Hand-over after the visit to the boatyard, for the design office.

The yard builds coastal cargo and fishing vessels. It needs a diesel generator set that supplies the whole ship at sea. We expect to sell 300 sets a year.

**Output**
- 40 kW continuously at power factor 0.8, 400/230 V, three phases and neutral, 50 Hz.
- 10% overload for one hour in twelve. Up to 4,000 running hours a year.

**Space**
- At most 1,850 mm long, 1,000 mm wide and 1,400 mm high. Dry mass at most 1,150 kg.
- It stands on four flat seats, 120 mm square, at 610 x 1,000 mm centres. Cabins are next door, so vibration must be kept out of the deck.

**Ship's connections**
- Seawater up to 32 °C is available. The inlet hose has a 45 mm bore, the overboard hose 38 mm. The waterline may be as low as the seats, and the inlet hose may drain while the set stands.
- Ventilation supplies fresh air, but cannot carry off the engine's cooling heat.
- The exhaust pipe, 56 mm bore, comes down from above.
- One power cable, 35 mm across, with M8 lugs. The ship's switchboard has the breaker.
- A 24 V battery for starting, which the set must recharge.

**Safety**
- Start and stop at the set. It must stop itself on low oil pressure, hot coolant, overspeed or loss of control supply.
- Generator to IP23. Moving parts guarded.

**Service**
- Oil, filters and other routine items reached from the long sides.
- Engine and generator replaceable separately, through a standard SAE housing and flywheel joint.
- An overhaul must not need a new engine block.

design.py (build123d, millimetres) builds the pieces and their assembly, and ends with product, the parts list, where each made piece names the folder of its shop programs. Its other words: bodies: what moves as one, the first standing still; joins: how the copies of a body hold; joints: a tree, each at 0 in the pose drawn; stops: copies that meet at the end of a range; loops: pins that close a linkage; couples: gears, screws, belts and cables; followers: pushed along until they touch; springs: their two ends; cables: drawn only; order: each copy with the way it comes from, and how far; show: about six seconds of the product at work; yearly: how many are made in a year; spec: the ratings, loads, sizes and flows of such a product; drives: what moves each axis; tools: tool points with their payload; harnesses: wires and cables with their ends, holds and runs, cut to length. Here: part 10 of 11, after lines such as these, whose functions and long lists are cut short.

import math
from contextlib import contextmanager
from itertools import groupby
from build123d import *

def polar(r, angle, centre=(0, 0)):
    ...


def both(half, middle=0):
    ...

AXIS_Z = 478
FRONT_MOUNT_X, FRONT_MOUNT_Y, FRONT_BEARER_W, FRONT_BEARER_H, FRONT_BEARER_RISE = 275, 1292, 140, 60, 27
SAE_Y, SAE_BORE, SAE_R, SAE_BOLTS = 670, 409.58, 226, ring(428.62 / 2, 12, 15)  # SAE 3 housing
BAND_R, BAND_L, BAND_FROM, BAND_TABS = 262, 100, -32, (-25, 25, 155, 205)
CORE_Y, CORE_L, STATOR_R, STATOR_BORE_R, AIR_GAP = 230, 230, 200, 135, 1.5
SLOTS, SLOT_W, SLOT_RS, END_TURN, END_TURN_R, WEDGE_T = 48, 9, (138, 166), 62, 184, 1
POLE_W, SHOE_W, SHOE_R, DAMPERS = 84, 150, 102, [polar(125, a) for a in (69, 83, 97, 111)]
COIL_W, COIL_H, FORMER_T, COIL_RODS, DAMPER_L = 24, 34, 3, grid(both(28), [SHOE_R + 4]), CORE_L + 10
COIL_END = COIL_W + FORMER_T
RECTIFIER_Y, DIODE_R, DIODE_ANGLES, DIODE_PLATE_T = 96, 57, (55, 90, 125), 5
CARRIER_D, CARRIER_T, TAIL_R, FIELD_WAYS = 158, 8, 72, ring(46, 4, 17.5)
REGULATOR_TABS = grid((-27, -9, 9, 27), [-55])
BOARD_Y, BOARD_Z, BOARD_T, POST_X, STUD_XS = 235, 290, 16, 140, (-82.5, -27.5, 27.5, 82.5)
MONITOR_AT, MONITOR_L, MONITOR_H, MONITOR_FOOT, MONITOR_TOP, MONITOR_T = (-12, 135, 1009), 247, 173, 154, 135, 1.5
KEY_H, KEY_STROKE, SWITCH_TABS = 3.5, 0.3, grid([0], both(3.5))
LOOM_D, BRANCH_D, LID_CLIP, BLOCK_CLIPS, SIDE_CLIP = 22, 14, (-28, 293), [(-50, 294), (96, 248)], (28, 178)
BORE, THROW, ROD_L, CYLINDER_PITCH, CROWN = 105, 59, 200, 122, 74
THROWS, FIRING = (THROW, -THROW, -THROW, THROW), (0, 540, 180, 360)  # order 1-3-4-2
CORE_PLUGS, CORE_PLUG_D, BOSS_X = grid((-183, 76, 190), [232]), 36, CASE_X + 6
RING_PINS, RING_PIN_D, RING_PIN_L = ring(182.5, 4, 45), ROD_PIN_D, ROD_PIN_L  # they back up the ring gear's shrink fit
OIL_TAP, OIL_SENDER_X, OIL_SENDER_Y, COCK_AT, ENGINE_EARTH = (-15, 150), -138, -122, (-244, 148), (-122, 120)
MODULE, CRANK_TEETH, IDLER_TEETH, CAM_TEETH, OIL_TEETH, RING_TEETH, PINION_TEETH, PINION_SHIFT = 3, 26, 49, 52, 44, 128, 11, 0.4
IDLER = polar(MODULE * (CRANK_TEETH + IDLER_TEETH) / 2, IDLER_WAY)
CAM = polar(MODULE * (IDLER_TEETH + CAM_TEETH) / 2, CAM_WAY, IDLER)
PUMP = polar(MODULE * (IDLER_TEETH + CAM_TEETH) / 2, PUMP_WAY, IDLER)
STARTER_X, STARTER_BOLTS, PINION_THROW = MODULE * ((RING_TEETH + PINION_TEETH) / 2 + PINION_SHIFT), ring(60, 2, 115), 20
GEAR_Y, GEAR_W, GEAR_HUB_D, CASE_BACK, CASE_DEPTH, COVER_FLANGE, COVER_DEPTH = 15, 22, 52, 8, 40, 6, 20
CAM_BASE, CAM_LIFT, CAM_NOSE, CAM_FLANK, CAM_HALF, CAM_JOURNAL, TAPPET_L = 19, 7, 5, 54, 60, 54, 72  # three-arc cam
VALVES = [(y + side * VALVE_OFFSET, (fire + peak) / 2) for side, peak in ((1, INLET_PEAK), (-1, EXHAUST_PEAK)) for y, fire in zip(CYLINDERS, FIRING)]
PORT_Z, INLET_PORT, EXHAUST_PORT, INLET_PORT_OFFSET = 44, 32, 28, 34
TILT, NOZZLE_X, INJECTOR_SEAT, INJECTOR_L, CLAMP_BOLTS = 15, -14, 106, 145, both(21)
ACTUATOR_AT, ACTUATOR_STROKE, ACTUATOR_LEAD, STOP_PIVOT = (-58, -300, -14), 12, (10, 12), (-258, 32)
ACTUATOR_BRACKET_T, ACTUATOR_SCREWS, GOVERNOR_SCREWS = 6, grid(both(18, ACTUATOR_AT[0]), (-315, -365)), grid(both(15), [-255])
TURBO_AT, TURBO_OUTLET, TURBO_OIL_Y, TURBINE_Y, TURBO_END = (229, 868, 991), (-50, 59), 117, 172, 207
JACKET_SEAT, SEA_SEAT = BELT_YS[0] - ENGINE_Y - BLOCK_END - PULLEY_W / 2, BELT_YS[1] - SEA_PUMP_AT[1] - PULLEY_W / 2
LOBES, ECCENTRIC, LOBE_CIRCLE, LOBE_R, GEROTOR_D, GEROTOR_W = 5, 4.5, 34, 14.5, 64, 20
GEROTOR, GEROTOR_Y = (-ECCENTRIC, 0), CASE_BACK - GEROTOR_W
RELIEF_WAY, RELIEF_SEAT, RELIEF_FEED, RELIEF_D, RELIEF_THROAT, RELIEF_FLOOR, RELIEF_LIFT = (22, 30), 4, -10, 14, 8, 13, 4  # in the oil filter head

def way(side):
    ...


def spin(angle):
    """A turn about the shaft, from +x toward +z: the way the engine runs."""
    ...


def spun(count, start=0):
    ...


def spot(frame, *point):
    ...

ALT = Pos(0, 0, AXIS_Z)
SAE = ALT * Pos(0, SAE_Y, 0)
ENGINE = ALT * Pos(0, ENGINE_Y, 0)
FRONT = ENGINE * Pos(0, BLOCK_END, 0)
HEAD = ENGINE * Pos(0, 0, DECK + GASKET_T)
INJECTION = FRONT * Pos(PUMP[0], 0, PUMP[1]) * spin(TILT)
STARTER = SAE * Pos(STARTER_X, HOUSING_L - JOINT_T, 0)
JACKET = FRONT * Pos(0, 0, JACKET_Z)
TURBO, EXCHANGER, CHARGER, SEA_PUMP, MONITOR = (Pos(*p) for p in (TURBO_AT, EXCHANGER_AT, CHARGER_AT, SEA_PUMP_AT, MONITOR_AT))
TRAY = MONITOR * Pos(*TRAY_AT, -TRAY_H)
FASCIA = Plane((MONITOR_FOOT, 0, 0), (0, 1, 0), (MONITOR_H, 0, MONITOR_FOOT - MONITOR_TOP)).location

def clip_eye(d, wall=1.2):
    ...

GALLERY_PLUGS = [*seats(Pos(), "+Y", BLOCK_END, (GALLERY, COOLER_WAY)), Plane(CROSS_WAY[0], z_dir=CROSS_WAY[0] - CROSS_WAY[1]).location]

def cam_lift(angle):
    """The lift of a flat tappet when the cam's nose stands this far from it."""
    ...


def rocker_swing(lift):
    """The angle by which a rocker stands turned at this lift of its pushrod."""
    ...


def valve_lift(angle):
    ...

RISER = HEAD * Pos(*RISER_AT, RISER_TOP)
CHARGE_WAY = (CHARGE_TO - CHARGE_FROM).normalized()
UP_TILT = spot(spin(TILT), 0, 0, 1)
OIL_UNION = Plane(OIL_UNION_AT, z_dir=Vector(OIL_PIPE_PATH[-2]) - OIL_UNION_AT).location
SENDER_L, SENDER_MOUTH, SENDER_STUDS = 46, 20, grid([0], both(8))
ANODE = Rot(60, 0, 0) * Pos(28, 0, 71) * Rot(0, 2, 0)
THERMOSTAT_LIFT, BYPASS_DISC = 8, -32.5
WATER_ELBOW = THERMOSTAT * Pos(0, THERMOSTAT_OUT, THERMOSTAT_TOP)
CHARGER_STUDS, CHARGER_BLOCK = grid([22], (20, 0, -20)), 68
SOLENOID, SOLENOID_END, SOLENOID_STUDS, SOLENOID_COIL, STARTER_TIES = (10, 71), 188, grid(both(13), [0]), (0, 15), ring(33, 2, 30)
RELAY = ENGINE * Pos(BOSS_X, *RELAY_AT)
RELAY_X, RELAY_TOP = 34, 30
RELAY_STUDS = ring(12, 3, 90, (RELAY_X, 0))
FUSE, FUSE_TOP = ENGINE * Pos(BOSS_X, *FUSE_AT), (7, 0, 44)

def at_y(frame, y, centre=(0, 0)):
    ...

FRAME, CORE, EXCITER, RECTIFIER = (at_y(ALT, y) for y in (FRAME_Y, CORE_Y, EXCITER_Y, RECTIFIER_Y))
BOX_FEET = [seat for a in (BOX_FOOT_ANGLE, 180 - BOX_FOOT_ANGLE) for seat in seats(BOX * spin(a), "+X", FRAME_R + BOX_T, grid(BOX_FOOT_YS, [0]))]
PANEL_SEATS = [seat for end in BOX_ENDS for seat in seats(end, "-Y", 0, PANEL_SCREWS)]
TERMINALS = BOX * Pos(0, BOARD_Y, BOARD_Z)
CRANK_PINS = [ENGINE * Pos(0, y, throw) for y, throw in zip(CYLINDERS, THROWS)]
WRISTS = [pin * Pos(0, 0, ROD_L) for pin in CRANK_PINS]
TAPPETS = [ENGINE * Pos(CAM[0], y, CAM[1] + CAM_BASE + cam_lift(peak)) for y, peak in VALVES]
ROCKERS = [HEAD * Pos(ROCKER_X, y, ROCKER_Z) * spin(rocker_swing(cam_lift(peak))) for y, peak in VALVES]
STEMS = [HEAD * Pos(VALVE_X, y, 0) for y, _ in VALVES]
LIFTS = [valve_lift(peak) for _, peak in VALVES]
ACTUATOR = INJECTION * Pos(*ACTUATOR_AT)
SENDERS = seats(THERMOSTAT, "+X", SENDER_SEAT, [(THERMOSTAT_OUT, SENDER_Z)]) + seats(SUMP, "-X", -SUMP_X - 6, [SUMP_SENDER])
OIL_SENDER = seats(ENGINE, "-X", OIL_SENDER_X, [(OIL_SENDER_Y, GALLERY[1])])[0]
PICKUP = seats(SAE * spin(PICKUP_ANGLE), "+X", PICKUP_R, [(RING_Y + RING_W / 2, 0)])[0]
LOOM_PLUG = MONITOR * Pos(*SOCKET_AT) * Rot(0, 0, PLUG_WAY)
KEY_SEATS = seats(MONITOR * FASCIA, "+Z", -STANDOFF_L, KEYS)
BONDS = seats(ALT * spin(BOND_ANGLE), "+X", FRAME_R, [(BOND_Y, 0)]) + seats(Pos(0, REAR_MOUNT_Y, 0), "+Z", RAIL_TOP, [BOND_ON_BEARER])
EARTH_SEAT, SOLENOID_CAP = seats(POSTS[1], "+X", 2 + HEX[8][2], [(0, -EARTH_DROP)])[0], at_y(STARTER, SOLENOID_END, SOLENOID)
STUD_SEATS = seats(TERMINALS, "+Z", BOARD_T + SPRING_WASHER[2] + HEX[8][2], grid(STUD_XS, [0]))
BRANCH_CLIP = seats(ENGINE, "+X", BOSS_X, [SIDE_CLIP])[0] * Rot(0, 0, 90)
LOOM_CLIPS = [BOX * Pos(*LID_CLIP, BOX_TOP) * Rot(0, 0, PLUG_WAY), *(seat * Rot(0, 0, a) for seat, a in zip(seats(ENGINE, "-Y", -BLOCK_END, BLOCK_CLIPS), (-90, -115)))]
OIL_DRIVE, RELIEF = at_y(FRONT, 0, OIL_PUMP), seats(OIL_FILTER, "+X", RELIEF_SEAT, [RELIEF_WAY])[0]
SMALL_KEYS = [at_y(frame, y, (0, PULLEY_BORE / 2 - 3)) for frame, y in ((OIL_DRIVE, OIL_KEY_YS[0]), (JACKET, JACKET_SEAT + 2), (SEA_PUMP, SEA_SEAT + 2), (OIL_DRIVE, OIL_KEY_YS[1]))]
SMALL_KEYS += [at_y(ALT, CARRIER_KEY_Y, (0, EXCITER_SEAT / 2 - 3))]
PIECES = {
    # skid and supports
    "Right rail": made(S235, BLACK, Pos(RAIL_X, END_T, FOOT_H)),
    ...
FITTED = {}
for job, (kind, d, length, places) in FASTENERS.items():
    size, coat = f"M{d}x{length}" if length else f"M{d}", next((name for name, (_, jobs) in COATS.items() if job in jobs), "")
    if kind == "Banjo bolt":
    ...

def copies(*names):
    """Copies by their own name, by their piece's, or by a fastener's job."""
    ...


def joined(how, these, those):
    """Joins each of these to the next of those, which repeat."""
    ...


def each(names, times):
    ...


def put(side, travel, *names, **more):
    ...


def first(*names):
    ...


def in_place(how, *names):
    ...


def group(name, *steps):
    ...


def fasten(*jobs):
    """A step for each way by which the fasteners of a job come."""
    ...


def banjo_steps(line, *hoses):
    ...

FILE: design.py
def spindle_steps(k, impeller):
    """A water pump's shaft goes in from the nose with its bearings; seal and impeller follow from the wet side."""
    rear, front = ((f"Pump inner ring-{n}", f"Pump outer ring-{n}") for n in (2 * k - 1, 2 * k))
    return [first(PUMP_HOUSINGS[k - 1]), group(f"spindle {k}", first(PUMP_SHAFTS[k - 1]), put("-Y", 130, *rear), put("+Y", 80, *front)), put("+Y", 190, f"@spindle {k}"),
            put("+Y", 70, f"Pump circlip-{k}"), put("-Y", 80, f"Seal seat-{k}", f"Seal head-{k}"), {"put": [f"Small key-{len(SMALL_KEYS) + k}"], "path": [(0, 0, 6), (0, -40, 0)]}, put("-Y", 45, impeller)]


def hinge(name, frame, on="frame", axis=(0, -1, 0), **more):
    return {"name": name, "type": "hinge", "on": on, "moves": name, "at": frame.position, "axis": axis, **more}


def slide(name, frame, axis, travel, on="frame", **more):
    return {"name": name, "type": "slide", "on": on, "moves": name, "at": frame.position, "axis": axis, "range": travel, **more}


TRAVELS = {"foot washers": 35, "foot nuts": 35, "mount nuts": 11.5, "shelf nuts": 15, "back nuts": 4, "lip nuts": 4, "board nuts": 12, "stud nuts": 34, "earth nut": 30, "discs": 77, "tray": 24,
           "lug washers": 26, "lug nuts": 26, "manifold nut": 12.5, "elbow nut": 10.5, "bellows nuts": 1}
APPROACHES = {  # where a fastener cannot come straight from afar: its further moves, from its place p
    **dict.fromkeys(("foot washers", "foot nuts", "leg washers", "hold down", "sea pump nuts"), lambda p: [(math.copysign(250, p.X), 0, 0)]),
    **dict.fromkeys(("adapter", "bell flange", "discs"), lambda p: [(p.X, 0, p.Z - AXIS_Z)]),
    **dict.fromkeys(("bellows", "bellows nuts", "counter nuts"), lambda p: [(math.copysign(100, p.X - TURBO_AT[0]), 0, 0)]),
    "mount nuts": lambda p: [(math.copysign(60, -p.X), 0, 0), (0, 0, -120)],
    "injection pump": lambda p: [(0, 0, 250) if p.X > PUMP[0] else (-100, 0, 0)],
    "intake": lambda p: [(0, 0, 100)] if p.Y > RISER.position.Y and p.Z > HEAD.position.Z + PORT_Z else [],
    "turbo": lambda p: [(0, 40, 0), (0, 0, 200)] if p.Y > TURBO_AT[1] + TURBINE_Y else [],
    "turbo drain": lambda p: [(0, 18, 0), (150, 0, 0)],
    "charge pipe": lambda p: [(0, 0, 65), (-200, 0, 0)] if p.Y < RISER.position.Y else [],
    "shelf nuts": lambda p: [(0, 0, 130), (150, 0, 0)],
    "sea pump": lambda p: [(0, math.copysign(100, p.Y - FRONT_MOUNT_Y), 0)],
    "board nuts": lambda p: [(0, math.copysign(60, p.Y - TERMINALS.position.Y), 0), (0, 0, 150)],
    "back nuts": lambda p: [(spot(MONITOR, MONITOR_T, MONITOR_L / 2, MONITOR_H / 2) - p) * 0.4, (-40, 0, 0)],
    "lip nuts": lambda p: [(math.copysign(40, p.X - TRAY.position.X), 0, 0)],
    "tray": lambda p: [(-150, 0, 0)],
    **dict.fromkeys(("manifold nut", "elbow nut"), lambda p: [(0, 0, 80)]),
}
FOUR, EIGHT, RAILS = range(1, 5), range(1, 9), ("Right rail", "Left rail")
GEAR_DOWELS, CAP_DOWELS = copies("Ring pin")[:len(RING_PINS)], copies("Ring pin")[len(RING_PINS):]
VALVE_NAMES, SEAT_NAMES = copies("Inlet valve", "Exhaust valve"), copies("Inlet seat", "Exhaust seat")
SPRING_NAMES = [f"{'Loaded valve' if lift else 'Valve'} spring-{sum(bool(v) == bool(lift) for v in LIFTS[:k + 1])}" for k, lift in enumerate(LIFTS)]
FUEL_PIPES = copies("First injection pipe", "Second injection pipe", "Third injection pipe", "Fourth injection pipe")
CAM_LIFTS = [cam_lift(peak) for _, peak in VALVES]
CRANKING = RING_TEETH / PINION_TEETH
PUMP_SHAFTS, PUMP_HOUSINGS = ("Jacket pump shaft", "Seawater pump shaft"), ("Jacket pump body", "Bearing housing")
KEY_NAMES = copies("Stop button-1", "Key button", "Start button", "Stop button-2")

# Wrist pins float, the flap valve's tongue bends, and the dipstick and both caps come off by hand; each is counted with what carries it
BODIES = {
    "frame": [],
    "crank": copies("Crankshaft", "Dowel-7", "Crank key", "Crank gear", "Crank pulley", "Pulley washer", "crank nose", "Flywheel", "Ring gear", *GEAR_DOWELS, "flywheel", "Coupling disc", "Disc clamp", "hub", "discs",
                    "Coupling hub", "Hub key", "Fan", "Rotor shaft", "Rotor core", "Field coil", "Damper bar", "Damper link", "Exciter rotor", "Exciter winding",
                    "Rectifier carrier", "Small key-5", "Carrier circlip", "Diode plate", "diode plates", "Diode", "Reverse diode", "Varistor", "Bearing inner ring",
                    "Coil former", "Coil rod", "Coil brace", "Armature wedge"),
    **{f"rod {k}": copies(f"Connecting rod-{k}", f"Rod cap-{k}", f"Rod shell-{k}", f"Rod shell-{k + 4}", f"Small end bush-{k}", f"rod {k}", *CAP_DOWELS[2 * k - 2:2 * k]) for k in FOUR},
    **{f"piston {k}": [f"Piston-{k}", f"Wrist pin-{k}", f"Oil ring-{k}", *copies("Piston ring")[2 * k - 2:2 * k], *copies("Pin circlip")[2 * k - 2:2 * k]] for k in FOUR},
    "idler": copies("Idler gear", "Idler bush"),
    "camshaft": copies("Camshaft", "Cam gear", "Gear key-1", "Gear washer-2", "cam gear"),
    **{f"tappet {k}": [f"Tappet-{k}"] for k in EIGHT},
    **{f"pushrod {k}": [f"Pushrod-{k}"] for k in EIGHT},
    **{f"rocker {k}": [f"Rocker-{k}", f"Lash screw-{k}", FITTED["lash nuts"][k - 1]] for k in EIGHT},
    **{f"valve {k}": [VALVE_NAMES[k - 1], f"Spring retainer-{k}", f"Valve collet-{k}", f"Valve collet-{k + 8}"] for k in EIGHT},
    "injection pump": copies("Injection pump shaft", "Pump gear", "Gear key-2", "Gear washer-3", "pump gear"),
    "oil pump": copies("Oil pump shaft", "Oil pump gear", "Inner rotor", "Small key-1", "Small key-4"),
    "outer rotor": copies("Outer rotor"),
    "relief valve": copies("Relief plunger"),
    "jacket pump": copies("Jacket pump shaft", "Jacket pulley", "Small key-2", "jacket pulley washer", "jacket pulley lock nut",
                          "Jacket impeller", "Small key-6", "Seal head-1", "Pump inner ring-1", "Pump inner ring-2"),
    "seawater pump": copies("Seawater pump shaft", "Seawater pulley", "Small key-3", "sea pulley washer", "sea pulley lock nut",
                            "Seawater impeller", "Small key-7", "impeller washer", "impeller nut", "Seal head-2", "Pump inner ring-3", "Pump inner ring-4"),
    "charger": copies("Charger rotor"),
    "turbo": copies("Turbo rotor"),
    "starter": copies("Starter armature"),
    "pinion": copies("Starter pinion"),
    "actuator": copies("Actuator rod"),
    "stop lever": copies("Stop lever"),
    "thermostat": copies("Thermostat valve"),
    **{f"key {k + 1}": [name] for k, name in enumerate(KEY_NAMES)},
}

JOINS = [
    # fillet welds
    *joined("weld", ("Rail end plate", "Lifting rib", "Bearer cap"), RAILS), *joined("weld", "Bearer cap", "Engine bearer"),
    *joined("weld", [c for n in ("Cross tube", "Alternator bearer", "Engine bearer") for c in each(n, 2)], RAILS),
    *joined("weld", "Right gusset", "Engine leg-1"), *joined("weld", "Left gusset", "Engine leg-2"), *joined("weld", "Right gusset", "Shelf seat-1"),
    *joined("weld", ("Pump shelf", "Shelf rib"), "Shelf seat-2"), *joined("weld", "Shelf rib", "Pump shelf"),
    *joined("weld", ("Frame lug", "Landing bar", "Alternator foot", "Terminal post"), "Frame shell"), *joined("weld", "Landing bar", "Stator core"),
    *joined("weld", "Band stay", "Air screen"), *joined("weld", "Band stay", "Drip band"),
    *joined("weld", "Panel saddle", ("Rear panel", "Front panel")), *joined("weld", ("Rear cheek", "Front cheek"), "Monitor case"),
    *joined("weld", ("Charge flange", "Seawater flange", "Suction stay"), ("Charge pipe", "Seawater stub", "Suction pipe")),
    *joined("weld", ("Left tank end", "Right tank end", "Tank top", "Hanger pad", "Inlet pad", "Inlet hood", "Fill boss", "Dip tube", "Gauge block", "Outlet spigot"), "Exchanger body"),
    *joined("weld", ("Lower hanger rib", "Upper hanger rib"), "Exchanger hanger"),
    *joined("weld", ("Left tank end", "Right tank end", "Shell flange"), "Shell tube"), *joined("weld", ("Left tank end", "Right tank end", "Tank plate", "Filler neck"), "Tank top"),
    *joined("weld", ("Plug boss", "Overflow pipe"), ("Right tank end", "Filler neck")),
    *joined("solder", ("Drain flange-2", "Oil strainer"), "Suction pipe"), *joined("solder", "Drain flange-1", "Turbo drain pipe"), *joined("solder", copies("Pipe nipple")[:8], FUEL_PIPES),
    *joined("solder", ("Pipe nipple-9", "Banjo eye"), "Turbo oil line"),
    *joined("solder", ("Damper bar", "Damper bar"), each("Damper link", 4)), *joined("solder", each("Cooling tube", 2), "Tube plate"), *joined("solder", "Baffle", "Cooling tube-19"),
    *joined("solder", "Diode plate", "Varistor"), *joined("solder", "Water spigot", ("Inlet cover", "Outlet cover")), *joined("solder", "Key switch", "Monitor board"),
    # adhesive; on windings, wedges and formers it is their varnish, and the edge trim grips by its own steel core
    *joined("glue", ("Stator winding", "Exciter winding"), ("Stator core", "Exciter rotor")), *joined("glue", "Field coil", "Rotor core"), *joined("glue", "Exciter coil", "Exciter stator"),
    *joined("glue", ("Rating plate", "Engine plate", "Fascia"), ("Frame shell", "Cylinder block", "Monitor case")), *joined("glue", "Display window", "Fascia"),
    *joined("glue", "Slot wedge", "Stator core"), *joined("glue", "Armature wedge", "Exciter rotor"), *joined("glue", ("Coil former", "Coil rod", "Coil brace"), "Rotor core"),
    *joined("glue", ("Lid gasket", "Edge trim", "Breather stub"), ("Box lid", "Frame shell", "Rocker cover")),
    *joined("glue", ("Standpipe", "Bypass stub"), ("Thermostat housing", "Jacket pump body")),
    # pressed, shrunk and clinched; O-rings are squeezed in their grooves, the power switch snaps in, and the dipstick's grip is moulded on
    *joined("press", ("Rotor core", "Exciter rotor", "Rectifier carrier", "Bearing inner ring", "Fan", "Coupling hub"), "Rotor shaft"),
    *joined("press", ("Bearing outer ring", "Housing seal-2", "Dipstick"), ("Housing seal-2", "End bracket", "Dipstick grip")),
    *joined("press", "panel nuts", [p for p in ("Gland panel", "Regulator panel", "Regulator panel", "Gland panel") for _ in range(2)]),
    *joined("press", "lid nuts", each("Rear panel", 2) + each("Front panel", 2)),
    *joined("press", "back nuts", each("Monitor case", 6) + copies("Rear cheek", "Front cheek")), *joined("press", "lip nuts", "Monitor tray"),
    *joined("press", ("Standoff", "Lamp lens", "Power switch"), "Monitor case"), *joined("press", ("Power blank", "Signal blank"), ("Power gland", "Signal gland")),
    *joined("press", ("Liner", "Core plug", "Camshaft plug", *copies("Dowel")[:6]), "Cylinder block"), *joined("press", ("Valve guide", *SEAT_NAMES), "Cylinder head"),
    *joined("press", "Small end bush", "Connecting rod"), *joined("press", CAP_DOWELS, each("Connecting rod", 2)), *joined("press", "Stem seal", "Valve guide"), *joined("press", "Shaft plug", "Rocker shaft"),
    *joined("press", ("Crank gear", "Crank pulley", "Dowel-7"), "Crankshaft"), *joined("press", GEAR_DOWELS, "Ring gear"),
    *joined("press", ("Ring gear", "Idler bush", "Rear seal", "Front seal", "Dipstick grip"), ("Flywheel", "Idler gear", "Flywheel housing", "Gear cover", "Dipstick tube")),
    *joined("press", "Timing bung", "Flywheel housing"), *joined("crimp", ("Drain fitting", "Dipstick fitting"), ("Turbo drain pipe", "Dipstick tube")),
    *joined("press", ("Cam gear", "Pump gear", "Oil pump gear", "Jacket pulley", "Seawater pulley"), ("Camshaft", "Injection pump shaft", "Oil pump shaft", "Jacket pump shaft", "Seawater pump shaft")),
    *joined("press", "Inner rotor", "Oil pump shaft"), *joined("press", ("Jacket impeller", "Seawater impeller", "Seal head"), PUMP_SHAFTS), *joined("press", "Seal seat", PUMP_HOUSINGS),
    *joined("press", "Housing seal-1", "Bearing housing"), *joined("press", "Injector", "Leak off line"),
    *joined("press", "Pump inner ring", [c for n in PUMP_SHAFTS for c in each(n, 2)]), *joined("press", "Pump outer ring", [c for n in PUMP_HOUSINGS for c in each(n, 2)]),
    # spread over the crown, the rings spring into their grooves, where they stay free to creep round
    *joined("snap", "Piston ring", each("Piston", 2)), *joined("snap", "Oil ring", "Piston"),
    *joined("press", ("Breather stub", "Drain cock", "Overflow pipe", "Turbo compressor"), ("Breather hose", "Drain hose", "Overflow hose", "Air filter")),
    *joined("press", ("Charge pipe", "Turbo compressor"), "Charge elbow"), *joined("press", ("Outlet spigot", "Jacket pump body"), "Return hose"),
    *joined("press", ("Water spigot-1", "Seawater stub"), "Seawater hose"), *joined("press", ("Standpipe", "Bypass stub"), "Bypass hose"),
    # drawn tight by clips and screws
    *joined("clamp", ("Air screen", "Breather clip", "Filter clip"), ("Adapter", "Breather hose", "Air filter")), *joined("clamp", "Charge clip", "Charge elbow"),
    *joined("clamp", "Water clip", each("Return hose", 2) + each("Seawater hose", 2)), *joined("clamp", "Bypass clip", "Bypass hose"), *joined("clamp", "Pipe clip", "Turbo oil line"),
    # tape wound on
    *joined("tie", "Manifold lagging", "Exhaust manifold"),
]

JOINTS = [
    hinge("crank", ENGINE),
    *(hinge(f"rod {k}", CRANK_PINS[k - 1], "crank") for k in FOUR),
    *(slide(f"piston {k}", WRISTS[k - 1], (0, 0, 1), both(THROW, -THROWS[k - 1])) for k in FOUR),
    hinge("idler", at_y(FRONT, GEAR_Y, IDLER)),
    hinge("camshaft", at_y(ENGINE, 0, CAM)),
    *(slide(f"tappet {k}", TAPPETS[k - 1], (0, 0, 1), (-lift, CAM_LIFT - lift)) for k, lift in zip(EIGHT, CAM_LIFTS)),
    *(hinge(f"pushrod {k}", TAPPETS[k - 1] * Pos(0, 0, TAPPET_L), f"tappet {k}", (0, 0, 1)) for k in EIGHT),
    *(hinge(f"rocker {k}", ROCKERS[k - 1], range=[rocker_swing(v) - rocker_swing(lift) for v in (0, CAM_LIFT)]) for k, lift in zip(EIGHT, CAM_LIFTS)),
    *(slide(f"valve {k}", STEMS[k - 1], (0, 0, 1), (lift - valve_lift(0), lift)) for k, lift in zip(EIGHT, LIFTS)),
    hinge("injection pump", INJECTION),
    hinge("oil pump", OIL_DRIVE),
    hinge("outer rotor", at_y(OIL_DRIVE, 0, GEROTOR)),
    slide("relief valve", RELIEF, (1, 0, 0), (0, RELIEF_LIFT), holds_by="load"),
    hinge("jacket pump", at_y(JACKET, JACKET_SEAT)),
    hinge("seawater pump", at_y(SEA_PUMP, SEA_SEAT)),
    hinge("charger", at_y(CHARGER, 100)),
    hinge("turbo", at_y(TURBO, TURBO_OIL_Y), holds_by="load"),
    hinge("starter", STARTER),
    slide("pinion", STARTER, (0, -1, 0), (0, PINION_THROW), "starter"),
    slide("actuator", ACTUATOR, (0, 1, 0), (0, ACTUATOR_STROKE)),
    hinge("stop lever", INJECTION * Pos(-40, *STOP_PIVOT), axis=spot(spin(TILT), 1, 0, 0), range=(0, 16)),
    slide("thermostat", WATER_ELBOW, (0, 0, -1), (0, THERMOSTAT_LIFT), holds_by="load"),
    *(slide(f"key {k + 1}", seat, -seat.z_axis.direction, (0, KEY_STROKE)) for k, seat in enumerate(KEY_SEATS)),
]

COUPLES = [
    {"follows": "idler", "drive": "crank", "ratio": -CRANK_TEETH / IDLER_TEETH, "between": copies("Idler gear", "Crank gear")},
    {"follows": "camshaft", "drive": "idler", "ratio": -IDLER_TEETH / CAM_TEETH, "between": copies("Cam gear", "Idler gear")},
    {"follows": "injection pump", "drive": "idler", "ratio": -IDLER_TEETH / CAM_TEETH, "between": copies("Pump gear", "Idler gear")},
    {"follows": "oil pump", "drive": "crank", "ratio": -CRANK_TEETH / OIL_TEETH, "between": copies("Oil pump gear", "Crank gear")},
    {"follows": "outer rotor", "drive": "oil pump", "ratio": (LOBES - 1) / LOBES, "between": copies("Outer rotor", "Inner rotor")},
    {"follows": "jacket pump", "drive": "crank", "between": copies("Jacket pulley", "Crank pulley"), "belt": "Charger belt-1"},
    {"follows": "charger", "drive": "crank", "between": copies("Charger rotor", "Crank pulley"), "belt": "Charger belt-1"},
    {"follows": "seawater pump", "drive": "crank", "between": copies("Seawater pulley", "Crank pulley"), "belt": "Seawater belt-1"},
]

FOLLOWERS = [
    *({"joint": f"tappet {k}", "between": [f"Tappet-{k}", "Camshaft-1"], "toward": -1} for k in EIGHT),
    *({"joint": f"rocker {k}", "between": [f"Lash screw-{k}", f"Pushrod-{k}"], "toward": -1} for k in EIGHT),
    *({"joint": f"valve {k}", "between": [VALVE_NAMES[k - 1], f"Rocker-{k}"], "toward": 1} for k in EIGHT),
    {"joint": "stop lever", "between": copies("Stop lever", "Actuator rod"), "toward": -1},
]

SKID_STEPS = [
    first("Right rail"), put("-X", 40, "Cross tube", "Alternator bearer"), put("-X", 40, "Left rail"), put("+Z", 80, "Engine bearer"),
    put("+X", 70, "Lifting rib-1", "Lifting rib-3", "Rail end plate-1", "Rail end plate-3", "Bearer cap-1"), put("-X", 70, "Lifting rib-2", "Lifting rib-4", "Rail end plate-2", "Rail end plate-4", "Bearer cap-2"),
    put("-Z", 45, "Skid foot"), *fasten("foot washers", "foot nuts"), put("+Z", 40, "Bell mount"), *fasten("mounts", "mount nuts"), put("+Z", 20, "Lock washer-2"), *fasten("skid bond"),
]

BOTTOM_END_STEPS = [
    first("Cylinder block"), put("+Y", 20, "Gallery plug-1", "Gallery plug-2", "Dowel-5", "Dowel-6"), put(GALLERY_PLUGS[2].z_axis.direction, 15, "Gallery plug-3"),
    put("+X", 15, "Core plug", "Tank plug-2"), put("-Y", 20, "Camshaft plug", "Dowel-3", "Dowel-4"), put("+Z", 220, "Liner", "Dowel-1", "Dowel-2"), put("-Z", 320, "Tappet"),
    put("+Y", 600, "Camshaft", aside={f"Tappet-{k}": (0, 0, 10 - lift) for k, lift in zip(EIGHT, CAM_LIFTS)}),
    put("-Z", 140, *copies("Main shell")[:4], "Thrust shell-1"), put("-Z", 200, "Crankshaft"), put("-Z", 140, *copies("Main shell")[4:], "Thrust shell-2"),
    put("-Z", 140, "Main cap"), *fasten("main caps"),
    *(step for k in FOUR for step in (
        group(f"piston {k}", first(f"Connecting rod-{k}"), put("+Y", 45, f"Small end bush-{k}"), put("-Z", 45, f"Rod shell-{k}", *CAP_DOWELS[2 * k - 2:2 * k]),
              put("+Z", 80, f"Piston-{k}"), put("+Y", 110, f"Wrist pin-{k}"), put("-Y", 15, f"Pin circlip-{2 * k - 1}"), put("+Y", 15, f"Pin circlip-{2 * k}"),
              *(put("+Z", 45, name) for name in (f"Oil ring-{k}", f"Piston ring-{2 * k}", f"Piston ring-{2 * k - 1}"))),
        put("+Z", 420, f"@piston {k}"), put("-Z", 200, f"Rod shell-{k + 4}"), put("-Z", 200, f"Rod cap-{k}"), *fasten(f"rod {k}"))),
    group("suction", first("Suction pipe"), put("+Z", 15, "Drain flange-2", "Suction stay"), put("-Z", 20, "Oil strainer")), put("-Z", 60, "Drain gasket-2"), put("-Z", 60, "@suction"), *fasten("suction", "suction stay"),
    put("-Z", 30, "Bridge piece"), put("-Y", 50, "Housing gasket", "Dowel-7"), put("-Y", 50, "Flywheel housing"), *fasten("housing", "bridge"), put("-Y", 160, "Rear seal"), put("-X", 20, "Timing bung"),
    group("flywheel", first("Flywheel"), put("+Y", 40, "Ring gear"), put("+Y", 30, *GEAR_DOWELS)), put("-Y", 150, "@flywheel"), *fasten("flywheel"),
]

TIMING_STEPS = [
    put("-X", 40, "Cooler gasket"), put("-X", 40, *copies("Large O ring")[8:]), put("-X", 60, "Oil cooler"), *fasten("oil cooler"), put("-X", 20, "Oil sender"), *fasten("sender nuts"),
    put("+Y", 140, "Case gasket"), put("+Y", 140, "Gear case"), put("+Y", 60, "Thrust plate", "Idler stub"), *fasten("gear case", "thrust plate"),
    put("+Y", 90, "Oil pump body"), put("+Y", 60, "Outer rotor"), group("inner rotor", first("Oil pump shaft"), put("+Z", 10, "Small key-4"), put("-Y", 45, "Inner rotor")),
    put("+Y", 90, "@inner rotor"), put("+Y", 40, "Oil pump cover"), *fasten("oil pump"),
    group("injection pump", first("Injection pump", "Injection pump shaft", "Stop lever", "Speed knob"), put(-UP_TILT, 20, "Actuator bracket"), put("-Y", 100, "Actuator", "Actuator rod"),
          put("+X", 20, "Pump stay"), *fasten("actuator", "stay head"), put("+Y", 50, "Pump gasket")),
    {"put": ["@injection pump"], "path": [(0, -45, 0), (-200, 0, 0)]}, *fasten("injection pump", "stay foot"), *banjo_steps("cambox", "Pump oil hose"),
    {"put": copies("Crank key", "Gear key-1", "Small key-1"), "path": [(0, 0, 8), (0, 130, 0)]}, {"put": ["Gear key-2"], "path": [UP_TILT * 8, (0, 50, 0)]},
    put("+Y", 125, "Crank gear"), put("+Y", 50, "Cam gear", "Pump gear", "Oil pump gear"),
    group("idler", first("Idler gear"), put("+Y", 30, "Idler bush")), put("+Y", 50, "@idler"), put("+Y", 20, "Gear washer"), *fasten("idler", "cam gear", "pump gear"),
    put("+Y", 100, "Timing gasket"), put("+Y", 100, "Gear cover"), *fasten("gear cover"), put("+Y", 90, "Front seal"), put("+Y", 100, "Crank pulley"), put("+Y", 70, "Pulley washer"), *fasten("crank nose"),
    # the sump goes on, and comes off, with the flywheel and the gear cover in place
    put("-Z", 180, "Sump gasket"), put("-Z", 180, "Sump"), *fasten("sump front", "sump"), put("+X", 20, "Casing plug-3"), put("-Z", 20, "Casing plug-4"), put("-X", 25, "Temperature sender-2"),
]

HEAD_STEPS = [
    group("head", first("Cylinder head"), put("+Z", 60, "Valve guide"), put("-Z", 20, *SEAT_NAMES), put("-Z", 150, *VALVE_NAMES),
          put("+Z", 60, "Stem seal"), put("+Z", 70, *SPRING_NAMES), put("+Z", 30, "Spring retainer"),
          *({"put": copies("Valve collet")[start:start + 8], "path": [(out, 0, 0), (0, 0, 30)], "aside": {name: (0, 0, -11) for name in copies("Spring retainer")}} for start, out in ((0, 4), (8, -4)))),
    put("+Z", 20, "Head gasket"), put("+Z", 20, "Fire ring", "Small O ring", *copies("Large O ring")[:8]), put("+Z", 40, "@head"), *fasten("head"), put("+Z", 290, "Pushrod"),
    group("rockers", first("Rocker shaft"),
          *(put("+Y", 480, name) for k in FOUR[::-1] for name in (f"Rocker-{k + 4}", f"Rocker pedestal-{k}", f"Rocker-{k}", f"Rocker spacer-{k - 1}")[:3 + (k > 1)]),
          in_place("opened", "Shaft circlip"), put("+Y", 10, "Shaft plug-1"), put("-Y", 10, "Shaft plug-2"),
          *(put(rocker.z_axis.direction, 30, f"Lash screw-{k}") for k, rocker in zip(EIGHT, ROCKERS)), *fasten("lash nuts")),
    put("+Z", 70, "@rockers"), *fasten("pedestals"),
    put(UP_TILT, 120, "nozzle rings"), put(UP_TILT, 120, "Injector"), put(UP_TILT, 40, "Injector clamp"), *fasten("injectors"),
    group("cover", first("Rocker cover"), put("-X", 15, "Breather stub"), put("-Z", 120, "Breather baffle"), *fasten("baffle")),
    put("+Z", 100, "Cover gasket"), put("+Z", 100, "@cover"), *fasten("cover rings", "rocker cover"), put("+Z", 20, "Oil filler cap"),
    put("-Y", 20, "End plate gasket"), put("-Y", 20, "Head end plate", "Loom clip-2", "Loom clip-3"),
    put("+X", 20, "Lifting eye", "Engine plate", "Drain cock", "Branch clip"), *fasten("head end washers", "head end", "block clips", "lifting eye", "engine earth"),
]

FUEL_STEPS = [
    group("oil head", first("Oil filter head"), put("+X", 65, "Relief plunger"), put("+X", 50, "Relief spring")),
    put("-X", 40, "Oil head gasket"), put("-X", 40, "@oil head"), put("-X", 40, "Fuel filter bracket"), *fasten("oil head", "fuel bracket"),
    group("breather", first("Breather hose"), put("+X", 30, "Breather clip")), put("-X", 160, "@breather"), put("-X", 100, "Fuel filter head"), *fasten("fuel head", "bleed ring", "bleed screw"),
    put("-Z", 15, "Oil filter nipple", "Fuel filter nipple"), put("-Z", 25, "Oil filter", "Fuel filter"),
    put("-X", 30, "Intake gasket"), put("-X", 30, "Intake manifold"), *fasten("intake", "intake end"), *banjo_steps("fuel", "Lift hose", "Feed hose", "Leak off line", "Boost hose"),
    put("+Z", 15, "Clamp post"), put("+Z", 20, "Pipe clamp-1"),
    *(step for k in FOUR for step in (
        group(f"pipe {k}", first(FUEL_PIPES[k - 1]), {"put": [f"Union nut-{k}", f"Union nut-{k + 4}"], "along": FUEL_PIPES[k - 1]}, put(-UP_TILT, 8, f"Pipe nipple-{k}", f"Pipe nipple-{k + 4}")),
        put(UP_TILT, 60, f"@pipe {k}"))),
    put("+Z", 20, "Pipe clamp-2"), *fasten("pipe clamp"),
]

EXHAUST_STEPS = [
    group("starter", first("Starter", "Starter yoke", "Starter solenoid", "Starter armature", "Starter pinion"), *fasten("solenoid nuts", "coil nut")),
    {"put": ["@starter"], "path": [(0, 60, 0), (150, 0, 0)]}, *fasten("starter"),
    put("+X", 30, "Start relay", "Fuse holder"), *fasten("relay", "fuse", "relay nuts"), put(PICKUP.z_axis.direction, 40, "Speed pickup"),
    put("+Z", 20, "Dipstick fitting", "Drain fitting"), put("+Z", 20, "Dipstick tube"), in_place("threaded", "Dipstick", "Dipstick grip"), in_place("threaded", "Drain hose"),
    group("oil line", first("Turbo oil line"), {"put": ["Union nut-9"], "along": "Turbo oil line-1"}, put(-OIL_UNION.z_axis.direction, 12, "Pipe nipple-9"), put("+X", 15, "Banjo eye"), in_place("opened", "Pipe clip")),
    put("+X", 150, "@oil line"), *fasten("pipe clip"), *banjo_steps("oil", "Turbo oil hose"),
    put("+X", 20, "Exhaust stud-1"), put("+X", 60, "Port gasket"), put("+X", 60, "Exhaust manifold"), put("+X", 60, "Exhaust spacer"), *fasten("exhaust", "manifold nut"),
    put("-Y", 20, "Blank gasket"), put("-Y", 20, "Manifold blank"), *fasten("blank"),
    put("+Z", 20, "Turbo gasket"), in_place("wound", "Manifold lagging"),
    group("turbo drain", first("Turbo drain pipe"), put("+Z", 15, "Drain flange-1")), put("+Z", 20, "@turbo drain"), put("+Z", 20, "Drain gasket-1"),
    {"put": copies("Turbo compressor", "Turbo turbine", "Turbo rotor"), "path": [(0, 5, 0), (150, 0, 0)]}, *fasten("turbo", "turbo drain"), put("+X", 80, "turbo port rings"), *fasten("turbo head rings", "turbo banjos"),
    put("+Y", 20, "Exhaust stud-2"), put("+Y", 25, "Turbine gasket"), put("+Y", 25, "Exhaust elbow"), *fasten("exhaust elbow", "elbow nut"),
    put("+Z", 20, "Exhaust gasket-2"), put("+Z", 20, "Exhaust bellows"), *fasten("bellows nuts", "bellows"),
    put("+Z", 20, "Exhaust gasket-1", "Riser gasket"), put("+Z", 20, "Counter flange"), *fasten("counter flange", "counter nuts"),
    group("air filter", first("Air filter", "Air filter mesh"), put("+Y", 20, "Filter clip")), put("-Y", 40, "@air filter"),
    group("charge pipe", first("Charge pipe"), put("-Z", 15, "Charge flange"), put(CHARGE_WAY, 50, "Charge elbow"), in_place("opened", "Charge clip")),
    {"put": ["@charge pipe"], "path": [(0, 0, 32), (0, 20, 0), (0, 0, 100)]}, *fasten("charge pipe"),
]

COOLING_STEPS = [
    group("jacket pump", *spindle_steps(1, "Jacket impeller"), put("+X", 20, "Bypass stub")), put("+Y", 20, "Jacket gasket"), put("+Y", 70, "@jacket pump"), *fasten("jacket pump"),
    put("+Z", 10, "Small key-2"), put("+Y", 60, "Jacket pulley"), *fasten("jacket pulley washer", "jacket pulley lock nut"),
    group("thermostat housing", first("Thermostat housing"), put("-Z", 130, "Standpipe")),
    put("+Y", 40, "Thermostat gasket"), put("+Y", 40, "@thermostat housing"), *fasten("thermostat"), put("+X", 25, "Temperature sender-1"), put("+Z", 40, "Thermostat", "Thermostat valve"),
    group("bypass", first("Bypass hose"), put("-X", 30, "Bypass clip")), put("+X", 30, "@bypass"), put("+Z", 25, "Elbow gasket-1"),
    *(step for k, upper in enumerate(("Lower hanger rib-3", "Upper hanger rib"), 1)
      for step in (group(f"hanger {k}", first(f"Exchanger hanger-{k}"), put("-Y", 70, upper), put("+Y", 70, f"Lower hanger rib-{k}")), put("+Y", 40, f"@hanger {k}"))),
    *fasten("hanger feet"),
    put("+X", 100, "Charger", "Charger cap", "Charger rotor"), *fasten("charger pivot", "charger nuts"), put("+Y", 20, "Charger strap"), *fasten("strap"),
    group("exchanger", first("Exchanger body"), put("+Z", 100, "Inlet hood"), {"put": copies("Dip tube"), "path": [(0, 10, 0), (0, 0, 120)]},
          put("+Z", 220, "Left tank end", "Right tank end"), put("+X", 420, "Shell tube"), put("-X", 20, "Shell flange-1"), put("+X", 20, "Shell flange-2", "Plug boss"),
          put("-Z", 20, "Outlet spigot"), put("-Y", 20, "Gauge block"), *fasten("gauge plug"), put("-Y", 20, "Hanger pad", "Inlet pad", "Fill boss"),
          put("+Z", 20, "Tank top"), put("+Z", 20, "Tank plate", "Filler neck"), put("-X", 10, "Overflow pipe"),
          group("bundle", first("Tube plate-1"), put("+X", 20, "Cooling tube"), *(put("+X", 320, name) for name in copies("Baffle", "Tube plate-2"))),
          put("+X", 430, "@bundle"), put("-X", 10, "Bundle seal-1"), put("+X", 10, "Bundle seal-2"),
          group("inlet cover", first("Inlet cover"), put("+X", 20, "Water spigot-1")), group("outlet cover", first("Outlet cover"), put("-X", 20, "Water spigot-2")),
          put("-X", 10, "Water cover gasket-1"), put("+X", 10, "Water cover gasket-2"), put("-X", 20, "@outlet cover"), put("+X", 20, "@inlet cover"), *fasten("water covers"),
          put("+X", 20, "Tank plug-1"), put(ANODE.z_axis.direction, 55, "Zinc anode"), put("-Y", 20, "Level gauge"), put("+Z", 15, "Pressure cap")),
    put("+Y", 60, "@exchanger"), *fasten("hanger washers", "hanger tops"), put("+Z", 130, "Water elbow"), put("+Z", 70, "Elbow gasket-2"), *fasten("water elbow", "tank inlet"),
    in_place("threaded", "Return hose"), *banjo_steps("fill", "Fill hose"), put("-X", 40, "Overflow hose"),
]

LEG_STEPS = [
    group("right leg", first("Engine leg-1"), put("+X", 140, "Right gusset"), put("+X", 110, "Shelf seat-1")), group("left leg", first("Engine leg-2"), put("-X", 140, "Left gusset")),
    put("+X", 40, "@right leg"), put("-X", 40, "@left leg"), put("+X", 40, "Rear foot-1"), put("-X", 40, "Rear foot-2"), *fasten("legs", "rear feet"),
]

ALTERNATOR_STEPS = [
    first("Frame shell"), *(put(spot(s, 1, 0, 0), 40, f"Frame lug-{k + 1}", f"Frame lug-{k + 7}") for k, s in enumerate(spun(6))),
    put("-Z", 40, "Alternator foot"), put("+Z", 40, "Terminal post"),
    group("stator", first("Stator core"), *(put(spot(s, 1, 0, 0), 20, f"Landing bar-{k + 1}") for k, s in enumerate(spun(6, 30))), in_place("wound", "Stator winding"),
          put("+Y", 320, "Slot wedge")), put("+Y", 410, "@stator"),
    in_place("opened", "Edge trim"), put(BONDS[0].z_axis.direction, 20, "Lock washer-1"), *fasten("frame bond"),
    group("rotor", first("Rotor core"), put("+Y", 250, "Damper bar"), put("-Y", 15, *copies("Damper link")[:4]), put("+Y", 15, *copies("Damper link")[4:]),
          put("-Y", 15, *copies("Coil former")[:4]), put("+Y", 15, *copies("Coil former")[4:]), put("+Y", 270, "Coil rod"), in_place("wound", "Field coil"),
          put("-Y", 120, *copies("Coil brace")[:4]), put("+Y", 120, *copies("Coil brace")[4:]),
          put("+Y", 460, "Rotor shaft"), put("+Z", 15, "Hub key"), put("+Y", 150, "Fan"), put("+Y", 100, "Coupling hub"), *(put("+Y", 15, name) for name in copies("Coupling disc", "Disc clamp")),
          *fasten("hub"), group("armature", first("Exciter rotor"), in_place("wound", "Exciter winding"), put("+Y", 75, "Armature wedge")), put("-Y", 155, "@armature"),
          {"put": ["Small key-5"], "path": [(0, 0, 6), (0, -90, 0)]}, put("-Y", 85, "Rectifier carrier"), put("-Y", 60, "Carrier circlip"),
          put("-Y", 60, "Diode plate"), *fasten("diode plates"), put("-Y", 60, "Diode", "Reverse diode", "Varistor"), put("-Y", 40, "Bearing inner ring", "Bearing outer ring")),
    put("+Y", 540, "@rotor"),
    group("end bracket", first("Exciter stator"), in_place("wound", "Exciter coil"), put("-Y", 30, "End bracket"), *fasten("exciter"), put("+Y", 30, "Housing seal-2")),
    put("-Y", 155, "@end bracket"), *fasten("end bracket"), put("+Y", 190, "Adapter"), *fasten("adapter"),
    put("-Y", 20, "Louvre cover"), *fasten("louvre"), put(spot(spin(30), 1, 0, 0), 20, "Rating plate"),
]

PANEL_WASHER_STEPS = [put(seat.z_axis.direction, 10, name) for seat, name in zip(BOX_FEET + PANEL_SEATS, copies("Lock washer")[2:])]
BOX_STEPS = [
    *fasten("earth stud", "earth nut"),
    group("terminals", first("Terminal board"), *fasten("stud washers"), put("-Z", 55, "Terminal stud"), *fasten("stud nuts")), put("+Z", 30, "@terminals"), *fasten("terminal board", "board nuts", "lug washers", "lug nuts"),
    group("gland panel", first("Gland panel"), put("+Y", 5, *FITTED["panel nuts"][:2]), put("-Y", 5, *FITTED["panel nuts"][6:]), put("-X", 20, "Power gland", "Signal gland"),
          put("+X", 20, "Power gland nut", "Signal gland nut-1"), put("+X", 20, "Power blank", "Signal blank")),
    group("regulator panel", first("Regulator panel"), put("+Y", 5, *FITTED["panel nuts"][2:4]), put("-Y", 5, *FITTED["panel nuts"][4:6]), put("-X", 30, "Voltage regulator"), *fasten("regulator")),
    put("-X", 40, "@gland panel"), put("+X", 60, "@regulator panel"), *PANEL_WASHER_STEPS[:4], *fasten("box feet"),
    group("rear panel", first("Rear panel"), put("-Z", 20, "Panel saddle-1"), put("+Y", 5, *FITTED["lid nuts"][:2])),
    group("front panel", first("Front panel"), put("-Z", 20, "Panel saddle-2"), put("-Y", 5, *FITTED["lid nuts"][2:])),
    put("+Z", 450, "@rear panel"), put("+Z", 450, "@front panel"), *PANEL_WASHER_STEPS[4:], *fasten("panels"),
    group("lid", first("Box lid"), put("-Z", 25, "Lid gasket"), put("+Z", 15, "Isolator", "Loom clip-1"), *fasten("isolator nuts", "lid clip", "lid clip nut"),
          group("tray", first("Monitor tray"), *fasten("lip nuts")), put("+Z", 15, "@tray"), *fasten("tray nuts"),
          group("monitor", first("Monitor case"), put("-Y", 20, "Rear cheek"), put("+Y", 20, "Front cheek"), *fasten("back nuts"),
                put(FASCIA.z_axis.direction, 15, "Standoff"), put(FASCIA.z_axis.direction, 15, "Fascia"),
                put(FASCIA.z_axis.direction, 32, "Display window", "Lamp lens", "Power switch"),
                put("-Y", 10, "Monitor plate"), put("-Y", 10, "Plate rivet"), put("-Z", 20, "Loom socket", "Loom plug"), {"put": ["Signal gland nut-2"], "path": [(0, 0, 20), (0, -12, 0), (-150, 0, 0)]}),
          put("+Z", 40, "@monitor"), *fasten("tray"), group("board", first("Monitor board"), put(FASCIA.z_axis.direction, 10, "Key switch", *KEY_NAMES)),
          {"put": ["@board"], "path": [FASCIA.z_axis.direction * -6, (-160, 0, 0)]}, *fasten("monitor board"), put("-X", 15, "Monitor back"), *fasten("monitor back")),
    put("+Z", 40, "@lid"), *fasten("lid"),
]

ORDER = [
    *SKID_STEPS,
    group("power unit", *BOTTOM_END_STEPS, *TIMING_STEPS, *HEAD_STEPS, *LEG_STEPS, *FUEL_STEPS, *EXHAUST_STEPS, *COOLING_STEPS,
          group("alternator", *ALTERNATOR_STEPS), put("-Y", 80, "@alternator"), *fasten("bell flange", "discs")),
    put("+Z", 120, "@power unit"), *fasten("leg washers", "hold down"),
    # screen, stays and drip band are welded up on the bench, and sprung round the adapter as one
    in_place("opened", "Air screen"), *fasten("screen", "screen nuts"), *(put(spot(spin(a), 1, 0, 0), 30, f"Band stay-{k}", f"Band stay-{k + 4}") for k, a in zip(FOUR, BAND_TABS)),
    in_place("opened", "Drip band"),
    group("shelf", first("Shelf seat-2"), put("+X", 20, "Pump shelf"), put("-Z", 50, "Shelf rib")), put("+X", 120, "@shelf"), *fasten("shelf nuts", "shelf"),
    group("sea pump", first("Seawater casing"), put("-Y", 20, "Flap valve", "Casing plug-1"), put("+Z", 25, "Casing plug-2"), put("-Y", 20, "Suction cover"), *fasten("sea inlet"),
          group("sea rotor", *spindle_steps(2, "Seawater impeller"), *fasten("impeller washer", "impeller nut"), put("-Y", 50, "Housing seal-1")), put("+Y", 70, "@sea rotor"), *fasten("sea housing")),
    put("+X", 300, "@sea pump"), *fasten("sea pump", "sea pump nuts"), put("+Z", 10, "Small key-3"), put("+Y", 60, "Seawater pulley"),
    *fasten("sea pulley washer", "sea pulley lock nut"), put("+Z", 20, "Elbow gasket-3"),
    group("sea outlet", first("Seawater stub"), put("-Z", 20, "Seawater flange")), put("+Z", 20, "@sea outlet"), *fasten("sea outlet"),
    # hoses are bent into place, and the endless belts are laid over their slackened pulleys
    in_place("threaded", "Seawater hose"), in_place("opened", "Water clip"), in_place("wound", "Charger belt", "Seawater belt"),
    put("+Y", 160, "Guard post"), put("+Y", 120, "Belt guard"), *fasten("guard"),
    *BOX_STEPS,
]

# ======== Wiring ========
# Battery, 24 V from the ship: 300 A for seconds to the solenoid's stud and the engine's earth bolt; from there through a 10 A fuse to the monitor, and through the start relay to the solenoid.
# The solenoid's wires are listed with the 10 A that hold it in; for the instant of pulling in it takes 30 A
# Charger, 28 V 25 A: on 6 mm2 to the solenoid's stud; its lamp lead goes to the monitor.
# Monitor outputs: start relay 1 A, fuel actuator 2 A. Inputs: speed pickup, oil pressure, oil and coolant temperature. All run in the engine loom.
# Alternator, 400 V 72 A: from the stator to the four studs; the ship's cable comes in by the M50 gland. The regulator takes 230 V through its 5 A fuse and gives the exciter 3 A.
# Rotor: the exciter's three phases go to six diodes, and the two diode plates give the four field coils, in series, 20 A.


def coil(centre, radius, axis, start, turns, pitch):
    """Points round a hank of spare length, with the way at each; start is the angle from the top."""
    hank = Plane(centre, (0, 0, 1), axis)
    steps = [(start + 45 * k, pitch * (k / 8 - turns / 2)) for k in range(round(8 * turns) + 1)]
    return [(hank.from_local_coords((*polar(radius, a), rise)), hank.from_local_coords(polar(1, a + 90)) - hank.origin) for a, rise in steps]


def hank(*sizes):
    return [point for point, _ in coil(*sizes)]


def run(cover, *via):
    return {"via": list(via), "dressed": True, **({"cover": f"conduit {cover}"} if cover else {})}


def lug(on, d, at, out, stud):
    return {"on": on, "by": f"ring M{d}", "at": at, "out": out, "row": way(stud)}


def clipped(by, place, d):
    return {"by": by, "at": at_y(place, 0, clip_eye(d)).position, "along": place.y_axis.direction}


def tie(to, at, ahead):
    return {"tie": to, "at": at, "along": ahead}


def fork(at, ahead):
    return {"at": at, "along": ahead}


def end_on(on, by, frame, at, out, row=None):
    """A wire's end, given in a frame."""
    turned = Rot(*frame.orientation)
    return {"on": on, "by": by, "at": spot(frame, *at), "out": spot(turned, *out), **({"row": spot(turned, *row)} if row else {})}


def single(name, net, wire, amps, start, end, *via, length, **more):
    """A harness of one wire."""
    return {"name": name, "ends": {"a": start, "b": end}, "runs": [run(0, "a", length, *via, "b")], "wires": [[net, "a.1", "b.1", wire, amps]], **more}


STOP_CABLE = [["stop lever", spot(INJECTION, ACTUATOR_AT[0] - 2.5, STOP_PIVOT[0], ACTUATOR_AT[2]), (-1, 0, 0)], *(["frame", *p] for p in coil((-294, 1088, 640), 27, (0.3, 1, 0), -90, 2.5, -3)),
              ["frame", spot(ACTUATOR, -18, 0, 20), (0, -1, 0)]]
# The loom's spare lengths are hanked, and tied to the actuator's bracket, the speed pickup and the dipstick's tube.
SUMP_HANK, DIP_HANK = hank((-226, 1137, 476), 58, (-1, -0.2, -0.2), 90, 3.125, -11), hank((171, 1266, 692), 36, (1, -0.2, 0), 180, 2, 11)
PICKUP_LOOP = [(136, 40), (130, 23), (84, 17), (38, 24), (38, 38), (62, 48)]  # along the housing, and the angle round it
PICKUP_HANK = [[spot(SAE * spin(angle), r, y, 0) for y, angle in PICKUP_LOOP] for r in (SAE_R + 10, SAE_R + 21)]
INLINE_PLUG, INLINE_WAY = (-206, 885, 562), Vector(-0.2, 1, 0.3)
FIELD_WIRE, COIL_FOOT = "2.5 mm2 PTFE white", SHOE_R - COIL_H
POLES, EXCITER_POLES = [CORE * s for s in spun(4)], PIECES["Exciter coil"][1]


def stator_lead(k, phase, colour, length):
    x, stud = STUD_XS[k] / 3, STUD_SEATS[k]
    start = end_on("Stator winding-1", "weld", ALT, (x, CORE_Y - 38, math.sqrt(END_TURN_R**2 - x**2)), (0, 0, 1))
    return single(f"Stator lead {phase}", phase, f"25 mm2 silicone 600 V {colour}", 72, start, lug(f"Terminal stud-{k + 1}", 8, spot(stud, 0, -1.5, 0), (0, -1, 0), "+Z"),
                  start["at"] + (0, 0, 85), spot(stud, 0, -70, 0), length=length, after=FITTED["terminal board"][0])


def armature_tail(k):
    frame = RECTIFIER * spin(DIODE_ANGLES[k % 3] + 180 * (k // 3))
    post = -DIODE_PLATE_T - 14
    return single(f"Armature tail {k + 1}", f"EXCITER {'UVW'[k % 3]}", FIELD_WIRE, 12, end_on("Exciter winding-1", "solder", frame, (TAIL_R, CARRIER_T + 1, 0), (0, -1, 0)),
                  end_on(copies("Diode", "Reverse diode")[k], "solder", frame, (DIODE_R + 2, post, 0), (1, 0, 0)), spot(frame, TAIL_R, post, 0), length=36, after="Varistor-1")


def field_lead(k, net):
    """From a diode plate through the carrier and the exciter's core, and a quarter round the shaft to the inside of a field coil."""
    (u, v), frames = FIELD_WAYS[1], [ALT * spin(90 * k + (2 * k - 1) * angle) for angle in (90, 70, 45, 20, 0)]
    return single(f"Field lead {k + 1}", net, FIELD_WIRE, 20, end_on(f"Diode plate-{k + 1}", "solder", frames[0], (u, RECTIFIER_Y, v), (0, 1, 0)),
                  {**end_on(f"Field coil-{k + 1}", "solder", frames[-1], (u, CORE_Y - 15, COIL_FOOT), (0, 0, -1)), "after": "Rotor shaft-1"},  # soldered before the armature is pressed on
                  *(spot(frame, u, CORE_Y - back, v) for frame, back in zip(frames, (50, 39, 31, 23, 15))), length=187, after="Rectifier carrier-1")


def pole_link(k):
    near, far = POLE_W / 2 - 4, COIL_FOOT + 6
    ends = [end_on(f"Field coil-{(k - j) % 4 + 1}", "solder", POLES[k], (x, -COIL_END, z), (0, -1, 0)) for j, (x, z) in enumerate(((near, far), (far, near)))]
    return single(f"Pole link {k + 1}", f"POLE LINK {k + 1}", FIELD_WIRE, 20, *ends, *(end["at"] - (0, 12, 0) for end in ends), length=67, after="Coil brace-8")


def exciter_link(k):
    ends = [end_on(f"Exciter coil-{k + j + 1}", "solder", EXCITER_POLES[k + j], (x, -11, 8), (0, -1, 0)) for j, x in enumerate(both(10))]
    return single(f"Exciter link {k + 1}", f"EXCITER LINK {k + 1}", "0.75 mm2 PTFE white", 3, *ends, *(end["at"] + end["out"] * 10 for end in ends), length=67, after="Exciter coil-8")


def regulator_tab(k):
    return end_on("Voltage regulator-1", "spade 6.3", PIECES["Voltage regulator"][1][0], (-20, *REGULATOR_TABS[k]), (-1, 0, 0), (0, 1, 0))


HARNESSES = [
    {"name": "Engine loom",
     "ends": {
         "monitor": {"on": "Loom socket-1", "drawn": "Loom plug-1", "by": "M23 16", "at": spot(LOOM_PLUG, 0, 34, -18), "out": LOOM_PLUG.y_axis.direction},
         "actuator": {"by": "Mini-Fit 2", "at": INLINE_PLUG, "out": -INLINE_WAY, "mates": "Actuator lead.plug"},
         "oil": lug("Oil sender-1", 5, spot(OIL_SENDER, *SENDER_STUDS[0], SENDER_L), (0, -1, 0), "-X"),
         "oil return": lug("Oil sender-1", 5, spot(OIL_SENDER, *SENDER_STUDS[1], SENDER_L), (0, -1, 0), "-X"),
         "coolant": {"on": "Temperature sender-1", "by": "Superseal 2", "at": spot(SENDERS[0], 0, 0, SENDER_MOUTH), "out": (1, 0, 0), "row": (0, 1, 0)},
         "sump": {"on": "Temperature sender-2", "by": "Superseal 2", "at": spot(SENDERS[1], 0, 0, SENDER_MOUTH), "out": (-1, 0, 0), "row": (0, 1, 0)},
         "pickup": {"on": "Speed pickup-1", "by": "lead", "at": spot(PICKUP, 0, 0, 128), "out": PICKUP.z_axis.direction},
         "earth": lug(FITTED["engine earth"][0], 8, spot(ENGINE, BOSS_X, *ENGINE_EARTH), (0, 0, 1), "+X"),
         "battery": lug("Starter solenoid-1", 8, at_y(SOLENOID_CAP, 0, SOLENOID_STUDS[1]).position, (1, 0, 1), "+Y"),
         "solenoid": lug("Starter solenoid-1", 5, at_y(SOLENOID_CAP, 0, SOLENOID_COIL).position, (0, 0, 1), "+Y"),
         **{name: lug("Start relay-1", 6, spot(RELAY, *stud, RELAY_TOP), out, "+Z") for name, stud, out in zip(("relay coil", "relay out", "relay in"), RELAY_STUDS, ((1, 0, 0), (0.3, -1, 0), (1, -1, 0)))},
         "fuse": end_on("Fuse holder-1", "lead", FUSE, FUSE_TOP, (0, 0, 1), (0, 1, 0)),
         **{name: lug("Charger cap-1", 6, spot(CHARGER, CHARGER_BLOCK, *stud), out, "+X") for name, stud, out in zip(("charge", "lamp"), CHARGER_STUDS, ((0, 0, 1), (0, 1, 1)))},
     },
     "holds": {
         **{f"clip {k + 1}": clipped(f"Loom clip-{k + 1}", clip, LOOM_D) for k, clip in enumerate(LOOM_CLIPS)},
         "ear": tie("Adapter-1", (-168, 561, 717), (-0.4, 1, 0)), "left": fork((-160, 745, 745), (0.5, 1, 0.2)),
         "breather": tie("Breather hose-1", (-167, 824, 650), (0, 0, -1)), "low": fork((-171, 824, 612), (-0.2, 0, -1)),
         "sender": fork((-192, 925, 584), (0, 1, 0)),
         **{f"hank {k + 1}": tie("Actuator bracket-1", spot(INJECTION, -80.5 + 10.5 * k, -228, -50 - ACTUATOR_BRACKET_T), (0, 1, 0)) for k in range(4)},
         "speed": fork((116, 802.5, 696), (1, 0, -0.4)), "right": fork((176, 930, 668), (0, 1, 0)), "starter": fork((225, 1010, 635), (0, 0.5, -1)), "relay": fork((222, 1120, 560), (0, 1, -0.3)),
         "side": clipped("Branch clip-1", BRANCH_CLIP, BRANCH_D), "front": fork((160.5, 1162, 671.5), (0, 1, 0)),
         "strap": tie("Charger strap-1", (225, 1417, 806), (1, 0, 0.1)), "charger": fork((330, 1385, 790), (0, -0.5, -1)),
         "dipstick": tie("Dipstick tube-1", (171, 1318, 775), (0, 0.3, 1)), "eye": tie("Lifting eye-1", (200, 1349, 965), (-0.5, 0, 1)),
         **{f"tube {k + 1}": tie("Dipstick tube-1", at, (0, 1, 0.9)) for k, at in enumerate(((165, 1284, 671), (171, 1290, 664)))},
         **{f"stem {k + 1}": tie("Speed pickup-1", spot(PICKUP, 0, 18, 30 + 13 * k), (0.3, 1, 0.3)) for k in range(2)},
     },
     "runs": [
         {"via": ["monitor", 59, "clip 1"], "cover": "conduit 16"}, run(16, "clip 1", 400, (-85, 455, 960), (-110, 470, 860), (-130, 480, 740), "ear", 194, (-185, 650, 722), "left"),
         run(16, "left", 134, (-115, 798, 752), "clip 2", 148, (30, 802, 742), "clip 3", 31, "speed", 166, (176, 802, 674), "right"),
         run(10, "left", 148, (-152, 800, 730), "breather", 38, "low"),
         run(0, "low", 125, (-190, 815, 548), "actuator"),
         run(7, "low", 123, (-179, 834, 588), (-186, 855, 580), (-196, 885, 581), "sender"),
         run(0, "sender", 33, "oil"), run(0, "sender", 38, "oil return"),
         run(7, "sender", 248, (-205, 972, 547), (-222, 1040, 530), (-262, 1100, 536), "hank 1", 375, *SUMP_HANK[:6], "hank 2", 375, *SUMP_HANK[7:14], "hank 3", 375, *SUMP_HANK[15:22],
             "hank 4", 356, *SUMP_HANK[23:], (-200, 1130, 385), (-222, 1103, 275), "sump"),
         run(7, "speed", 414, *PICKUP_HANK[0], "stem 1", 394, spot(PICKUP, 38, -14, 36), *PICKUP_HANK[1][1:], "stem 2",
             343, (215, 850, 662), (262, 900, 680), (300, 850, 735), (285, 775, 765), "pickup"),
         run(0, "right", 88, (160, 962, 660), "earth"),
         run(10, "right", 110, (205, 985, 665), "starter"), run(0, "starter", 97, (262, 1012, 590), "battery"), run(0, "starter", 62, "solenoid"), run(0, "starter", 126, (190, 1045, 612), "fuse"),
         run(0, "starter", 139, (226, 1055, 580), "relay"), run(0, "relay", 107, (228, 1185, 535), "relay coil"), run(0, "relay", 83, (200, 1152, 530), "relay out"), run(0, "relay", 72, "relay in"),
         run(10, "right", 191, (178, 1055, 670), "side", 44, "front"),
         run(10, "front", 318, (178, 1300, 728), (182, 1385, 790), "strap", 128, (300, 1408, 820), "charger"), run(0, "charger", 57, "charge"), run(0, "charger", 82, (330, 1392, 750), "lamp"),
         run(7, "front", 135, "tube 1", 216, *DIP_HANK[3:8], "tube 2", 333, *DIP_HANK[10:], (190, 1300, 675), (178, 1312, 730), "dipstick", 493, (195, 1335, 850),
             *hank((180, 1336, 935), 48, (0, -1, 0), 200, 1.125, -11), "eye", 141, (182, 1350, 1000), (165, 1390, 1000), (160, 1395, 960), "coolant"),
     ],
